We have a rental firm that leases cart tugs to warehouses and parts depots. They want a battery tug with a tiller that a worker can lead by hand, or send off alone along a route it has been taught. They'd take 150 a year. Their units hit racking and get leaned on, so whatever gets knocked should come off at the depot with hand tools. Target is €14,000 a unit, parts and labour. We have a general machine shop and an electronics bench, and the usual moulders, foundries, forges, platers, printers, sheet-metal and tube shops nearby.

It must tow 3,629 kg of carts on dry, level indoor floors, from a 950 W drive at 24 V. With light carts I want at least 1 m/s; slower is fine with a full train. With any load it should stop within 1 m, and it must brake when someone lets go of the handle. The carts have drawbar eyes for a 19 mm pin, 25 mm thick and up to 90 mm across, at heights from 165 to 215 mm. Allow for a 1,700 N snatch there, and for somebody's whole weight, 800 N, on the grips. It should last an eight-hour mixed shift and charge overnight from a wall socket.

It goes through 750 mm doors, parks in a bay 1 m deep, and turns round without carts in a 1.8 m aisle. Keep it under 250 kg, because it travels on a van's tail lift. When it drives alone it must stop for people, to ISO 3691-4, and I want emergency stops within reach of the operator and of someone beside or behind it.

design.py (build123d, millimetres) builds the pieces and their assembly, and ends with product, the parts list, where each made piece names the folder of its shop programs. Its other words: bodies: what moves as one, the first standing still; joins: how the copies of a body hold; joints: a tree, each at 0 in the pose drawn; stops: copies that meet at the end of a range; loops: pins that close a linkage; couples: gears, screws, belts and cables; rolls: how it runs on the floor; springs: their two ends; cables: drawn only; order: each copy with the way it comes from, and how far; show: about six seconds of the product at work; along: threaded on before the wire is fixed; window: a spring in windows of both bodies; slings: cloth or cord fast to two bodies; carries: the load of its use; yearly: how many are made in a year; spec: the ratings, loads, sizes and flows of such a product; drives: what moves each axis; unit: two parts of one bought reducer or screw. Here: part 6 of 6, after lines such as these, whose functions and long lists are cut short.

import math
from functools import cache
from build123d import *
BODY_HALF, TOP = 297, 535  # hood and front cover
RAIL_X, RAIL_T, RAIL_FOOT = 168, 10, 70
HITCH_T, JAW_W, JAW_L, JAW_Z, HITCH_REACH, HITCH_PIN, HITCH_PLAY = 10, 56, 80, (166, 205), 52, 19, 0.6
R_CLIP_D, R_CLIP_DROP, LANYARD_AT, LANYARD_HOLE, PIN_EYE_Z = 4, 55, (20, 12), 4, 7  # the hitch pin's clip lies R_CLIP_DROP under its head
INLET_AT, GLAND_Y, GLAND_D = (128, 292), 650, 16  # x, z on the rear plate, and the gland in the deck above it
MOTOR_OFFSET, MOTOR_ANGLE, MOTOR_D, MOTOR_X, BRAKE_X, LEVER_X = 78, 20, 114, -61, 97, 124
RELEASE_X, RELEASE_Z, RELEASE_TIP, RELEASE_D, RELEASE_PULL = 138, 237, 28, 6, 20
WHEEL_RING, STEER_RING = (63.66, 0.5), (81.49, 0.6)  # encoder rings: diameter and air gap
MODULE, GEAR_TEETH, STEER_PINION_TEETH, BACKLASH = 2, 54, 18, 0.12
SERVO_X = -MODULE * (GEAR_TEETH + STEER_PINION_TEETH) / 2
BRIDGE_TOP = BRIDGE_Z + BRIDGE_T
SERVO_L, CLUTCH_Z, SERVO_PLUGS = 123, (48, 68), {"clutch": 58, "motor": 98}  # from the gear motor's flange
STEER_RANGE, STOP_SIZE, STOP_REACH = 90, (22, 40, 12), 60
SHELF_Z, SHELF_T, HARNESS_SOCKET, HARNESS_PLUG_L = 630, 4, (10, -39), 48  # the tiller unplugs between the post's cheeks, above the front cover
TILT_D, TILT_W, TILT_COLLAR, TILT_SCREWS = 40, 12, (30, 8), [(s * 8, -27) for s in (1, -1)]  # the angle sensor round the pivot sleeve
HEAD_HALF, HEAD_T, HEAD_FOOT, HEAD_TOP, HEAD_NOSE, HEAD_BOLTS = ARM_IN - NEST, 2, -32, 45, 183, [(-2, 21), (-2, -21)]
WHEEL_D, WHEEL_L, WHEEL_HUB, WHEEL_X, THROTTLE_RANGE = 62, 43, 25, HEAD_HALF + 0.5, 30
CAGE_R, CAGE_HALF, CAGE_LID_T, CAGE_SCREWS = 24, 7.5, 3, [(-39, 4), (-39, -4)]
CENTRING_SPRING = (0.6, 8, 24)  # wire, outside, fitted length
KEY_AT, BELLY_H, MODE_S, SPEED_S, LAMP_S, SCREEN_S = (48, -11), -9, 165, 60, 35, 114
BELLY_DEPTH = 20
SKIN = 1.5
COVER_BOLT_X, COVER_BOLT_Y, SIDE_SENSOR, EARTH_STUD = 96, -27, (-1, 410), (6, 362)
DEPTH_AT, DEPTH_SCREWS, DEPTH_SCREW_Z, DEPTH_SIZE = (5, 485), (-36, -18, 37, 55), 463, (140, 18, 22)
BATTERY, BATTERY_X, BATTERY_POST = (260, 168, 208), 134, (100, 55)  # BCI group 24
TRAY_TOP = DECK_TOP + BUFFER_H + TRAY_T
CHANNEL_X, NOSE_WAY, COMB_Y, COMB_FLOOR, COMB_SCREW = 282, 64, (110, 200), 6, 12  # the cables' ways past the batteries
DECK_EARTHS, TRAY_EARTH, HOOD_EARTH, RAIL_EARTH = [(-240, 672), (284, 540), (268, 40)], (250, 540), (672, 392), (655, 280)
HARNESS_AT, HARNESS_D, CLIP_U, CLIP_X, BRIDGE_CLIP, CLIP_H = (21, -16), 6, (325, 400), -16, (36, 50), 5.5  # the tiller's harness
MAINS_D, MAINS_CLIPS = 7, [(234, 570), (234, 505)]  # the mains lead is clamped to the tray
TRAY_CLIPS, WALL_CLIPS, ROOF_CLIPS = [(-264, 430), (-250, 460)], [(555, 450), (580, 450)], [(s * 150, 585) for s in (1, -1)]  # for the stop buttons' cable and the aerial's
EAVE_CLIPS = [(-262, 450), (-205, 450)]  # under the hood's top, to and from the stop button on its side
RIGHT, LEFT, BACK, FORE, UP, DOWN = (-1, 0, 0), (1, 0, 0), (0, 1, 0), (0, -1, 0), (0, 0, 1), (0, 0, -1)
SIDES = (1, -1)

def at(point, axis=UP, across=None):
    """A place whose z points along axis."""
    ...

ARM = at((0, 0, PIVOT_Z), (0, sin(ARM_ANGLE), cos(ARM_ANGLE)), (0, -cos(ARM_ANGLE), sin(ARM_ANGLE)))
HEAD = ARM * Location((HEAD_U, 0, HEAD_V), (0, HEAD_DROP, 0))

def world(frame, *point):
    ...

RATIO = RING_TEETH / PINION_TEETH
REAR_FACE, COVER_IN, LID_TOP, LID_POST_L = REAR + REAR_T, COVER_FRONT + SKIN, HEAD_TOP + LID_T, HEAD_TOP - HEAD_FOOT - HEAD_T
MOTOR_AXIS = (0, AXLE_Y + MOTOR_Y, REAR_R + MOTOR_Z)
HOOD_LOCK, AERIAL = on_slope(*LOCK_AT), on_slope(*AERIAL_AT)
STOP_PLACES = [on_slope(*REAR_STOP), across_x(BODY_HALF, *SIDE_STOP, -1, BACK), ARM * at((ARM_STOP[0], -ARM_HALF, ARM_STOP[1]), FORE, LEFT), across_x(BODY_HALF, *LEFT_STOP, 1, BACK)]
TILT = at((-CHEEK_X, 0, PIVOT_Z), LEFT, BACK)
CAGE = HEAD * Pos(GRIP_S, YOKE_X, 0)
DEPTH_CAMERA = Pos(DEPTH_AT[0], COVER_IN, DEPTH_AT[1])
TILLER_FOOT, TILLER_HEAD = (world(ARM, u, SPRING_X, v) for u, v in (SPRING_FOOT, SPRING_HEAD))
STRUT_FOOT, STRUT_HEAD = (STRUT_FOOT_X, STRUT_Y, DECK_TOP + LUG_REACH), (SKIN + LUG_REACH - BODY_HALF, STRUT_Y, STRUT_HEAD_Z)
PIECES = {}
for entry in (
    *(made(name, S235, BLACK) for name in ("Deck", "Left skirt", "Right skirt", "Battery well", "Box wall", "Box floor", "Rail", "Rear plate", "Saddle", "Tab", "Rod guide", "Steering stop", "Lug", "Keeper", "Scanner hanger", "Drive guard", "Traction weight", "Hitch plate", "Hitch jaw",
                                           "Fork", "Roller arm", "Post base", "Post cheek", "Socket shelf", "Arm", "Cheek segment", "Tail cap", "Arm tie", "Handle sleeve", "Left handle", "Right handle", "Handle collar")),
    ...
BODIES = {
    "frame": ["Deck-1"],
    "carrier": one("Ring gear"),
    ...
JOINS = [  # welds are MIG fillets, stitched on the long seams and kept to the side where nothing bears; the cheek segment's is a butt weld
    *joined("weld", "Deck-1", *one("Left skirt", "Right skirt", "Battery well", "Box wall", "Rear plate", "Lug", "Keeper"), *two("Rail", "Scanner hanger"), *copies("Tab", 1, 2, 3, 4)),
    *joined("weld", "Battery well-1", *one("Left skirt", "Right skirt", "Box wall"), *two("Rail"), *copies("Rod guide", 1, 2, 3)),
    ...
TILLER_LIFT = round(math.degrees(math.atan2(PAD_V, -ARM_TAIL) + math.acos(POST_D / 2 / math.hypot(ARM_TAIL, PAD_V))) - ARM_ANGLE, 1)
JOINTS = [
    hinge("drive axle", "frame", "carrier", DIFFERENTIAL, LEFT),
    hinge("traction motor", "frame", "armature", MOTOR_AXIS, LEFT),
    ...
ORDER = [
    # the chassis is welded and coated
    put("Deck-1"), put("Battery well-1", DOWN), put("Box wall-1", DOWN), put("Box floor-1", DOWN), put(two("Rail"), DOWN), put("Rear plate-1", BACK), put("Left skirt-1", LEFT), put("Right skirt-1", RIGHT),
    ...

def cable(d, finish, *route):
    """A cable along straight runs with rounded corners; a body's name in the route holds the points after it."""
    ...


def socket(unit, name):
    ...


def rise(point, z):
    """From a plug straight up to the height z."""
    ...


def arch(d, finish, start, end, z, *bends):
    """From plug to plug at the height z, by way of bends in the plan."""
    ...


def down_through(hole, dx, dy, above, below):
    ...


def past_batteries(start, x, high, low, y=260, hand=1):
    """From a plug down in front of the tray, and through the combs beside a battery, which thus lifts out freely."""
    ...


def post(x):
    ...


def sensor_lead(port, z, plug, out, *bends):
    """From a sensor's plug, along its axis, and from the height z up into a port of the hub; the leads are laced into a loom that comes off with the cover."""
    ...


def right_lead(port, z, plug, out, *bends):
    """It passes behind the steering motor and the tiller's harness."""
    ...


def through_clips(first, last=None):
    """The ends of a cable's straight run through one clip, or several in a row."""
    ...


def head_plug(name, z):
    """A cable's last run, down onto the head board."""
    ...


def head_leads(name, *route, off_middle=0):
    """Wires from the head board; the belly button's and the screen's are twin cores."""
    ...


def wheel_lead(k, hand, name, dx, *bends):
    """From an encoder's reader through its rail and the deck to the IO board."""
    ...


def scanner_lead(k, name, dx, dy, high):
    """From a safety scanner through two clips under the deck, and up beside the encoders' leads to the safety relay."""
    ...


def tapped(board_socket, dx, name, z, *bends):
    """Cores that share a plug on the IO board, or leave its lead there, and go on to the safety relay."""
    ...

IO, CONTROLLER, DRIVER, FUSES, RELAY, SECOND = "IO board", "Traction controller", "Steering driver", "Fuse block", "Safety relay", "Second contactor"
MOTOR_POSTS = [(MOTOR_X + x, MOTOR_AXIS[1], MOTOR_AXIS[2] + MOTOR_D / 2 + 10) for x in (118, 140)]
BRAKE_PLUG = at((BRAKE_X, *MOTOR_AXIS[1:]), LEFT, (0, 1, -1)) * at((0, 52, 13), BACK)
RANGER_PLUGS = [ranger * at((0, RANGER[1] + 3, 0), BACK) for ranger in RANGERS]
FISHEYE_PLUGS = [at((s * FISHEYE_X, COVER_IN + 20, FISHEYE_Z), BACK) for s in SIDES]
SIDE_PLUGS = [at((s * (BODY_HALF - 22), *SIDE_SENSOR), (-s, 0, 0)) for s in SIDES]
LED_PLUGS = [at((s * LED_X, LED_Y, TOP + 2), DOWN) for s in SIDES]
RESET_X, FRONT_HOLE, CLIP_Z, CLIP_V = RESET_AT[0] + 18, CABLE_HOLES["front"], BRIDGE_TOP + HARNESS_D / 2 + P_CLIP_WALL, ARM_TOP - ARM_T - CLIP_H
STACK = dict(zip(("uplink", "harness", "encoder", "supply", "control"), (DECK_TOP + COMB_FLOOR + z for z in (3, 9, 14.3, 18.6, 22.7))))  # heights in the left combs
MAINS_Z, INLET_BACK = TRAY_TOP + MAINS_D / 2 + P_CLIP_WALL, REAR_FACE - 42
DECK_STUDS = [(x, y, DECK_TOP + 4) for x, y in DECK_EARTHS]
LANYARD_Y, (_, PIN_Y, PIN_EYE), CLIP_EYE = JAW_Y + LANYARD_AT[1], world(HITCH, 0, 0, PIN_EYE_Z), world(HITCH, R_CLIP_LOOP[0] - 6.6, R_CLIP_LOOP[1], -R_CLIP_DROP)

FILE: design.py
# Supply rails:
#   230 V          from the inlet, through its 4 A fuse, to the sealed charger; the inlet's earth goes to the charger's case and to a bolt on the left rail, which lies in the mains box with the inlet's terminals;
#                  hood, front cover and tray each have a wire to a bolt of their own on the deck
#   24 V battery   two 12 V 80 Ah blocks in series, through the 80 A main breaker; the charger feeds it with 10 A through a 15 A fuse
#   24 V drive     behind two contactors in series, 150 A for 30 s on 16 mm2 cable. The first closes onto the 15 ohm precharge resistor (1.7 A), which bridges the second; the IO board closes the second once the rail stands at 90%.
#                  The safety relay drops both when a stop button is pressed, when a scanner's protective field is entered, or when either board takes back its enable, and it picks up again only if both mirror contacts show them open
#   24 V control   through a 15 A fuse, the 10 A reset breaker, the IO board's fuse and its key relay; 6.2 A; the IO board fuses the tiller's harness with 1 A, safety relay, scanners, coils and brake with 3 A, and the horn with 0.5 A
#   12 V           from the converter, 8 A, for the computer and, through it, the sensor hub
#   5 V            from the sensor hub (5 A), the IO board (0.5 A) and the head board (0.5 A)
# What hangs on them:
#   traction motor, 50 A rated, 115 A peak    traction controller, M1 and M2, two 16 mm2 cables through the deck
#   traction controller's signals             IO board, "controller", nine cores: logic supply, belly button, both directions, demand, drive rail, ground, and CAN, which carries the motor's current to the computer
#   parking brake, 24 V 0.8 A, and its switch IO board, "brake", four cores; it is fed through the safety relay
#   steering motor, 3.5 A rated, 7 A peak     steering driver, one cable for phases and Hall sensors; the driver's plus comes from the controller's tap through a 10 A fuse, its minus from the minus bus
#   steering clutch, 24 V 0.25 A              steering driver, "clutch"; it is shut only while the tug steers itself, so a hand on the tiller never turns the motor
#   steering driver's safe torque off         safety relay, by way of the IO board, in the driver's bus cable
#   steering encoder                          steering driver, "encoder"
#   wheel encoders                            IO board, "left encoder" and "right encoder", through the rails and the deck; each is tapped there for the safety relay's input of the same name
#   two safety scanners, 24 V 0.25 A each     safety relay, "left scanner" and "right scanner": supply, two OSSD channels and the field set's lines in one cable each, through the deck
#   tilt sensor's two channels                safety relay, "tilt", on three cores of their own in the tiller's harness
#   four stop buttons in series, 2 channels   safety relay: "stops" for the hood's three; "tiller stop" for the arm's, by way of the harness and both boards
#   aerial, outside on the hood's back        radio, coaxial lead
#   contactor coils, 24 V 0.35 A each         the first: safety relay, "coil"; the second: IO board, "contactor", fed through the safety relay
#   contactors' mirror contacts               safety relay, "mirror 1" and "mirror 2", in its feedback loop
#   horn, charger inhibit                     IO board
#   cameras, range modules, side sensors, LED matrices    sensor hub, one lead each
#   throttle's two sensors, tilt sensor, key, belly button, rockers, screen, lamp    head board; one harness with 24 V, key, belly and enable lines, both stop channels and CAN runs down the tiller
# On each board, leads of unlike pin-out have plugs of another series or number of ways, and a TVS array guards CAN at every socket that carries it.
# The head board gives its enable only while both channels of throttle and tilt sensor agree. Led by hand, the tug is braked within 5 degrees of the tiller's lower stop and 10 of upright;
# it drives and steers by itself only with the tiller upright.
# While the controller reports no current on CAN, the load counts as the rated train.
# People are guarded by scanners and safety relay alone, whatever the computer does: an open OSSD drops both contactors, the brake and the steering's torque, until the field has been clear for 2 s.
# The faster wheel picks the field, each long enough for the rated train: 0.5 m ahead of the fork's roller up to 0.3 m/s, 0.9 m up to 0.55 and 3.1 m up to 1.2, and along both sides back to the rear tyres.
# The relay also trips above 1.2 m/s, in reverse, and above 0.3 m/s if one wheel runs at under half the other's speed.
# It mutes fields and reverse trip only while both tilt channels show the tiller held down in its drive zone, where the operator walks in the field.
CABLES = [
    arch(8, "red", post(BATTERY_X - BATTERY_POST[0]), post(BATTERY_POST[0] - BATTERY_X), 502),
    arch(8, "red", post(BATTERY_X + BATTERY_POST[0]), socket("Main breaker", "in"), 500),
    arch(8, "black", post(-BATTERY_X - BATTERY_POST[0]), socket("Minus bus", "in"), 500),
    arch(8, "red", socket("Main breaker", "out"), socket("Contactor", "in"), 467),
    arch(8, "red", socket("Contactor", "out"), socket(SECOND, "in"), 467),
    arch(8, "red", socket(SECOND, "out"), socket(CONTROLLER, "B+"), 471),
    arch(8, "black", socket("Minus bus", "out"), socket(CONTROLLER, "B-"), 500),
    arch(3, "red", socket("Contactor", "tap"), socket("Precharge resistor", "in"), 486), arch(3, "red", socket("Precharge resistor", "out"), socket(SECOND, "tap"), 448),
    *(cable(8, finish, *rise(socket(CONTROLLER, name), 455), *down_through("power", dx, 0, 455, 296), *rise(end, 290)[::-1]) for name, finish, dx, end in (("M1", "red", -5, MOTOR_POSTS[0]), ("M2", "black", 5, MOTOR_POSTS[1]))),
    # the mains lead is clamped twice on the tray, crosses to the deck in a slack loop, and is gripped by the gland over the mains box
    cable(MAINS_D, "black", *rise(socket("Charger", "mains"), 512), *((MAINS_CLIPS[0][0], y, z) for y, z in ((468, 512), (468, MAINS_Z), (620, MAINS_Z))), (195, 630, 412),
          *((INLET_AT[0], y, z) for y, z in ((GLAND_Y, 412), (GLAND_Y, INLET_AT[1]), (INLET_BACK, INLET_AT[1])))),
    cable(3, "green", *((INLET_AT[0] + 8, y, RAIL_EARTH[1]) for y in (INLET_BACK, RAIL_EARTH[0])), (RAIL_X - 4, *RAIL_EARTH)),
    cable(3, "green", *rise(DECK_STUDS[0], 375), (-222, HOOD_EARTH[0], 420), "hood", (-255, HOOD_EARTH[0], 428), *((x - BODY_HALF, *HOOD_EARTH) for x in (30, 8))),
    arch(3, "green", DECK_STUDS[1], (*TRAY_EARTH, TRAY_TOP + 4), 392),
    cable(3, "green", *rise(DECK_STUDS[2], 380), (262, 16, 380), *((BODY_HALF - x, *EARTH_STUD) for x in (30, 8))),
    *(arch(4, "red", socket("Main breaker", name), socket(FUSES, f"{name} in"), 440) for name in ("charge", "control")),
    arch(4, "red", socket("Charger", "plus"), socket(FUSES, "charge out"), 511),
    arch(4, "black", socket("Charger", "minus"), socket("Minus bus", "charge"), 519, (160, 330)),
    arch(3, "grey", socket("Charger", "inhibit"), socket(IO, "charger"), 503),
    *(cable(4, "red", *past_batteries(start, x, high, STACK[name]), (FRONT_HOLE[0] + 40, NOSE_WAY, STACK[name]), *down_through("front", dx, 0, STACK[name], z), (RESET_X, FRONT_HOLE[1], z))
      for name, start, x, high, dx, z in (("control", socket(FUSES, "control out"), 109, 456, -2.5, 286), ("supply", socket(IO, "supply"), 26, 485, 2.5, 274))),
    arch(4, "black", socket("Minus bus", "control"), (socket(IO, "supply")[0] + 4, *socket(IO, "supply")[1:]), 427, (12, 350)),
    arch(4, "grey", socket(RELAY, "coil"), socket("Contactor", "coil"), 478), arch(4, "grey", socket(IO, "contactor"), socket(SECOND, "coil"), 455, (28, 543), (71, 470), (73, 420)),
    arch(3, "grey", socket(RELAY, "mirror 1"), socket("Contactor", "mirror"), 484), arch(3, "grey", socket(RELAY, "mirror 2"), socket(SECOND, "mirror"), 470),
    arch(5, "grey", socket(RELAY, "board"), socket(IO, "relay"), 474),
    arch(4, "yellow", socket(RELAY, "tiller stop"), socket(IO, "stop"), 491),
    # the stop buttons' cable and the aerial's cross to the hood in slack loops at its hinge
    cable(5, "yellow", *rise(socket(RELAY, "stops"), 492), (TRAY_CLIPS[0][0], 370, 492), *through_clips(3), (-272, 495, 450),
          "hood", (-272, 550, 385), *through_clips(5), (EAVE_CLIPS[0][0], 530, TOP - SKIN - CLIP_H), through_clips(9)[0], (-220, 335, 505), *(world(STOP_PLACES[1], 4, 0, z) for z in (-80, -52))),
    cable(5, "yellow", "hood", *(world(STOP_PLACES[1], -4, 0, z) for z in (-52, -105)), (-192, 345, 505), through_clips(10)[0], (EAVE_CLIPS[1][0], ROOF_CLIPS[0][1], TOP - SKIN - CLIP_H), through_clips(7)[1], *(world(STOP_PLACES[0], 0, 0, z) for z in (-86, -52))),
    cable(5, "yellow", "hood", *(world(STOP_PLACES[0], 7, 0, z) for z in (-52, -86)), *(world(STOP_PLACES[3], 0, 0, z) for z in (-95, -52))),
    cable(5, "black", *rise(socket("Radio", "aerial"), 445), (-235, 480, 445), (TRAY_CLIPS[1][0], 410, 445), *through_clips(4), (-250, 510, 450),
          "hood", (-255, 580, 385), *through_clips(6), (-250, 600, 505), *(world(AERIAL, 0, 0, z) for z in (-70, -14))),
    arch(5, "red", socket(CONTROLLER, "tap"), socket(FUSES, "steering in"), 466), arch(5, "red", socket(FUSES, "steering out"), socket(DRIVER, "plus"), 470, (80, 321)),
    arch(5, "black", socket("Minus bus", "steering"), socket(DRIVER, "minus"), 442),
    arch(5, "grey", socket(CONTROLLER, "signal"), socket(IO, "controller"), 460),
    arch(4, "violet", socket(DRIVER, "bus"), socket(IO, "driver"), 433),
    arch(4, "violet", socket("Computer", "bus"), socket(IO, "computer"), 455),
    arch(4, "grey", socket("Converter", "in"), socket(IO, "converter"), 425),
    arch(4, "grey", socket("Converter", "out"), socket("Computer", "power"), 455),
    arch(4, "grey", socket("Computer", "radio"), socket("Radio", "data"), 455),
    arch(3, "black", socket("Horn", "coil"), socket(IO, "horn"), 421, (-170, 505)),
    cable(5, "grey", world(BRAKE_PLUG, 0, 0, 0), world(BRAKE_PLUG, 0, 0, 50), (20, 600, 262), *down_through("signal", 5, -2, 415, 275)[::-1], *rise(socket(IO, "brake"), 415)[::-1]),
    wheel_lead(0, 1, "left encoder", 0, (20, 640, 272)), wheel_lead(1, -1, "right encoder", -6),
    cable(6, "orange", *past_batteries(socket(DRIVER, "motor"), -43, 435, STACK["uplink"], 251, -1), (-170, NOSE_WAY, STACK["uplink"]), (-150, 20, STACK["uplink"] + 20), (-145, 0, BRIDGE_TOP + 60),
          *((x, 0, BRIDGE_TOP + SERVO_PLUGS["motor"]) for x in (-145, SERVO_X - 39))),
    cable(4, "grey", *past_batteries(socket(DRIVER, "clutch"), -64, 428, STACK["harness"], 251, -1), (-150, NOSE_WAY, STACK["harness"]), (-130, 25, STACK["harness"] + 30),
          *((x, 0, BRIDGE_TOP + SERVO_PLUGS["clutch"]) for x in (-130, SERVO_X - 36))),
    cable(4.5, "grey", *past_batteries(socket(DRIVER, "encoder"), -9, 430, STACK["encoder"]), (124, NOSE_WAY, STACK["encoder"]), (124, 0, BRIDGE_TOP + 5), (STEER_RING[0] / 2 + STEER_RING[1] + 29, 0, BRIDGE_TOP + 5)),
    cable(6, "grey", *past_batteries(socket("Computer", "sensors"), -125, 462, STACK["uplink"])[:-1], *((CHANNEL_X, 46, z) for z in (STACK["uplink"], 455)), *rise(socket("Sensor hub", "up"), 455)[::-1]),
    sensor_lead(0, DEPTH_AT[1], DEPTH_CAMERA * at((55, DEPTH_SIZE[1] + 3, 0), BACK), 14),
    sensor_lead(14, 484, LED_PLUGS[0], 53), sensor_lead(13, 480, RANGER_PLUGS[1], 24, (150, -4, 480)), sensor_lead(15, 476, RANGER_PLUGS[5], 20, (180, 20, 476)), sensor_lead(16, 472, RANGER_PLUGS[4], 20, (215, 32, 472)),
    sensor_lead(12, 484, RANGER_PLUGS[0], 30, (205, -16, 484)), sensor_lead(6, 468, FISHEYE_PLUGS[0], 26, (140, -22, 440), (110, -16, 468)), sensor_lead(7, 464, SIDE_PLUGS[0], 18, (190, -4, 464)),
    right_lead(5, 486, LED_PLUGS[1], 16, (-175, 25, 505), (-165, 40, 486)), right_lead(4, 482, RANGER_PLUGS[7], 20, (-215, 45, 482)), right_lead(3, 478, RANGER_PLUGS[6], 20, (-185, 35, 478)),
    right_lead(2, 474, RANGER_PLUGS[3], 40, (-185, 30, 474)), right_lead(1, 470, RANGER_PLUGS[2], 22, (-172, 0, 466), (-165, 35, 470)), right_lead(11, 466, FISHEYE_PLUGS[1], 50, (-190, 40, 466)), right_lead(10, 462, SIDE_PLUGS[1], 18, (-200, 44, 462)),
    # the body's harness is clamped to the bridge, winds one and a half turns round the steering shaft, is tied to the collar, and comes up beside the post to its plug
    cable(HARNESS_D, "black", *past_batteries(socket(IO, "tiller"), -75, 480, STACK["harness"]), (150, NOSE_WAY, STACK["harness"]), (100, BRIDGE_CLIP[1], STACK["harness"]), *((x, BRIDGE_CLIP[1], CLIP_Z) for x in (100, 0)),
          (-30, 34, 450), (-30, -30, 457), (30, -30, 464), "column", (30, 30, 471), (-30, 30, 478), (-30, -30, 484), (*HARNESS_AT, 487), (*HARNESS_AT, 548), *((*HARNESS_SOCKET, SHELF_Z - HARNESS_PLUG_L - z) for z in (12, 0))),
    # the tiller's harness rises from its socket, and lies in two waves in the arm for the tiller's lift
    cable(HARNESS_D, "black", "column", *((*HARNESS_SOCKET, SHELF_Z + z) for z in (13, 36)),
          "tiller", *(world(ARM, u, x, v) for u, x, v in ((66, 2, 22), (122, -6, -44), (180, -10, 24), (238, -14, -44), (294, CLIP_X, CLIP_V), (430, CLIP_X, CLIP_V))), world(HEAD, 10, 10, 30), *head_plug("harness", 38)),
    cable(3.5, "grey", "column", *(world(TILT, -TILT_D / 2 - x, 0, TILT_W / 2) for x in (4, 18)),
          "tiller", *(world(ARM, u, CLIP_X - 7.5, v) for u, v in ((60, 4), (130, -34), (190, -34), (245, CLIP_V), (440, CLIP_V))), world(HEAD, 14, -4, 24), *head_plug("tilt", 26)),
    cable(4, "yellow", "tiller", *(world(STOP_PLACES[2], 0, 0, z) for z in (-52, -70)), world(ARM, 445, 20, -28), world(HEAD, 8, 6, -24), *head_plug("stop", 30)),
    *head_leads("key", (59, -10, -20), (KEY_AT[0], -4, KEY_AT[1]), (KEY_AT[0], HEAD_HALF - 30, KEY_AT[1])),
    *head_leads("speed", (68, -6, -20), (SPEED_S + 4, 0, 10), (SPEED_S + 4, 0, LID_TOP - 22)),
    *head_leads("belly", (83, -11, -20), (100, -9, -26), (150, -9, -26), (HEAD_NOSE - BELLY_DEPTH + 4, 0, -26), (HEAD_NOSE - BELLY_DEPTH + 4, 0, BELLY_H - 10)),
    *head_leads("lamp", (58, -10, 20), (LAMP_S, 0, 20), (LAMP_S, 0, LID_TOP - 14), off_middle=-1),  # on the first two of its plug's three ways
    *head_leads("screen", (71, -12, 20), (78, 16, 20), (100, 16, 24), (100, 16, LID_TOP - 11)),
    *head_leads("mode", (85, -11, 20), (100, -9, 29), (148, -9, 28), (157, -4, 20), (MODE_S, 0, 22), (MODE_S, 0, LID_TOP - 15)),
    scanner_lead(0, "left scanner", 10, 0, 508), scanner_lead(1, "right scanner", -6, -7, 498),
    tapped("left encoder", 4.5, "left encoder", 476), tapped("right encoder", 4.5, "right encoder", 476),
    # three cores of the tiller's harness pass by both boards: they join the tilt sensor's two channels and its ground to the safety relay
    tapped("tiller", 5, "tilt", 468), cable(2, "yellow", "tiller", *head_plug("tilt", 20)[::-1], *head_plug("harness", 20)),
    # coated wire ropes with crimped stops keep the hitch pin and its clip on the jaws
    cable(2, "grey", *rise((LANYARD_AT[0], LANYARD_Y, JAW_Z[1]), 232), (52, LANYARD_Y + 8, 232), (52, LANYARD_Y + 12, 150), (52, PIN_Y, 150), (52, PIN_Y, PIN_EYE), (-16, PIN_Y, PIN_EYE)),
    cable(2, "grey", *rise((-LANYARD_AT[0], LANYARD_Y, JAW_Z[0] + HITCH_T), 105), *rise(CLIP_EYE, 105)[::-1]),
]

product = {
    "name": "Autonomous cart tugger with tiller",
    "yearly": 150,
    "pieces": PIECES,
    "bodies": BODIES,
    "joins": JOINS,
    "joints": JOINTS,
    "stops": [
        {"joint": "tiller", "at": 0, "between": ["Arm-1", "Post cheek-1"]}, {"joint": "tiller", "at": TILLER_LIFT, "between": ["Tail pad-1", "Post-1"]},
        {"joint": "hood", "at": 0, "between": ["Edge trim-1", "Deck-1"]},
        *({"joint": "brake release", "at": pull, "between": ["Brake lever-1", "Traction brake-1"]} for pull in (0, RELEASE_PULL)),
        {"joint": "steering", "at": -STEER_RANGE, "between": ["Steering stop-1", "Steering stop-2"]}, {"joint": "steering", "at": STEER_RANGE, "between": ["Steering stop-1", "Steering stop-3"]},
        *({"joint": "throttle", "at": s * THROTTLE_RANGE, "between": ["Throttle link-1", "Head-1"]} for s in SIDES),
    ],
    "loops": [
        {"between": ["tiller spring tube", "tiller"], "at": TILLER_HEAD, "axis": LEFT},
        {"between": ["hood strut tube", "hood"], "at": STRUT_HEAD, "axis": BACK},
        {"between": ["brake lever", "release rod"], "type": "slot", "at": [LEVER_X + 1.5, MOTOR_AXIS[1], RELEASE_Z], "axis": LEFT, "along": UP},
    ],
    "couples": [
        {"follows": "traction motor", "drive": "drive axle", "ratio": -RATIO, "between": ["Traction armature-1", "Ring gear-1"], "unit": True},
        *({"follows": f"{which} spider", "drive": "differential", "ratio": -1, "between": [f"Spider gear-{k}", "Side gear-1"], "unit": True} for k, which in ((1, "first"), (2, "second"))),
        {"follows": "right half shaft", "drive": "first spider", "ratio": 1, "between": ["Side gear-2", "Spider gear-1"], "unit": True},
        {"follows": "steering motor", "drive": "steering", "ratio": -GEAR_TEETH / STEER_PINION_TEETH, "between": ["Steering pinion-1", "Steering gear-1"]},
    ],
    "slings": [["Check cable-1", "frame", "hood"]],
    "springs": [{"copy": "Centring spring-1", "from": ["tiller", world(CAGE, -CAGE_R, 0, -CENTRING_SPRING[2] / 2)], "to": ["throttle", world(CAGE, -CAGE_R, 0, CENTRING_SPRING[2] / 2)], "window": True}],
    "drives": [
        {"joint": "drive axle", "by": ["Traction motor-1", "Traction armature-1"], "rated": 114, "peak": 260, "speed": 430, "brake": True},
        {"joint": "steering", "by": ["Steering motor-1", "Steering motor shaft-1"], "rated": 35, "peak": 70, "speed": 80},
    ],
    "rolls": {"along": FORE, "wheels": [["drive axle", "Rear tyre-1"], ["drive axle", "Rear tyre-2"], ["front wheel", "Front tyre-1"]], "driven_by": "drive axle"},
    "carries": [{"on": ["Hitch pin-1"], "newtons": 750, "way": BACK}],  # the rated pull, which rolls 3,629 kg of carts at 2% resistance: forward, on a dry and level floor, where a friction of 0.6 leaves a third in reserve
    "cables": CABLES,
    "order": ORDER,
    "show": [
        {"move": {"tiller": 10, "throttle": 20}, "seconds": 0.5}, {"move": {"drive axle": 240}, "seconds": 1.5}, {"move": {"throttle": 0, "steering": 60}, "seconds": 1},
        {"move": {"steering": -60}, "seconds": 1.5}, {"move": {"steering": 0, "tiller": TILLER_LIFT}, "seconds": 1.2}, {"move": {"drive axle": 480}, "seconds": 1.5},
    ],
    "spec": {
        "grams": 215000,
        "volts": 24, "watts": 950,
        "loads": [
            {"on": "Hitch pin-1", "newtons": 1700, "way": BACK},
            {"on": "Handle sleeve-1", "newtons": 800, "way": DOWN},  # an operator's whole weight on the lowered tiller's grips
        ],
    },
}
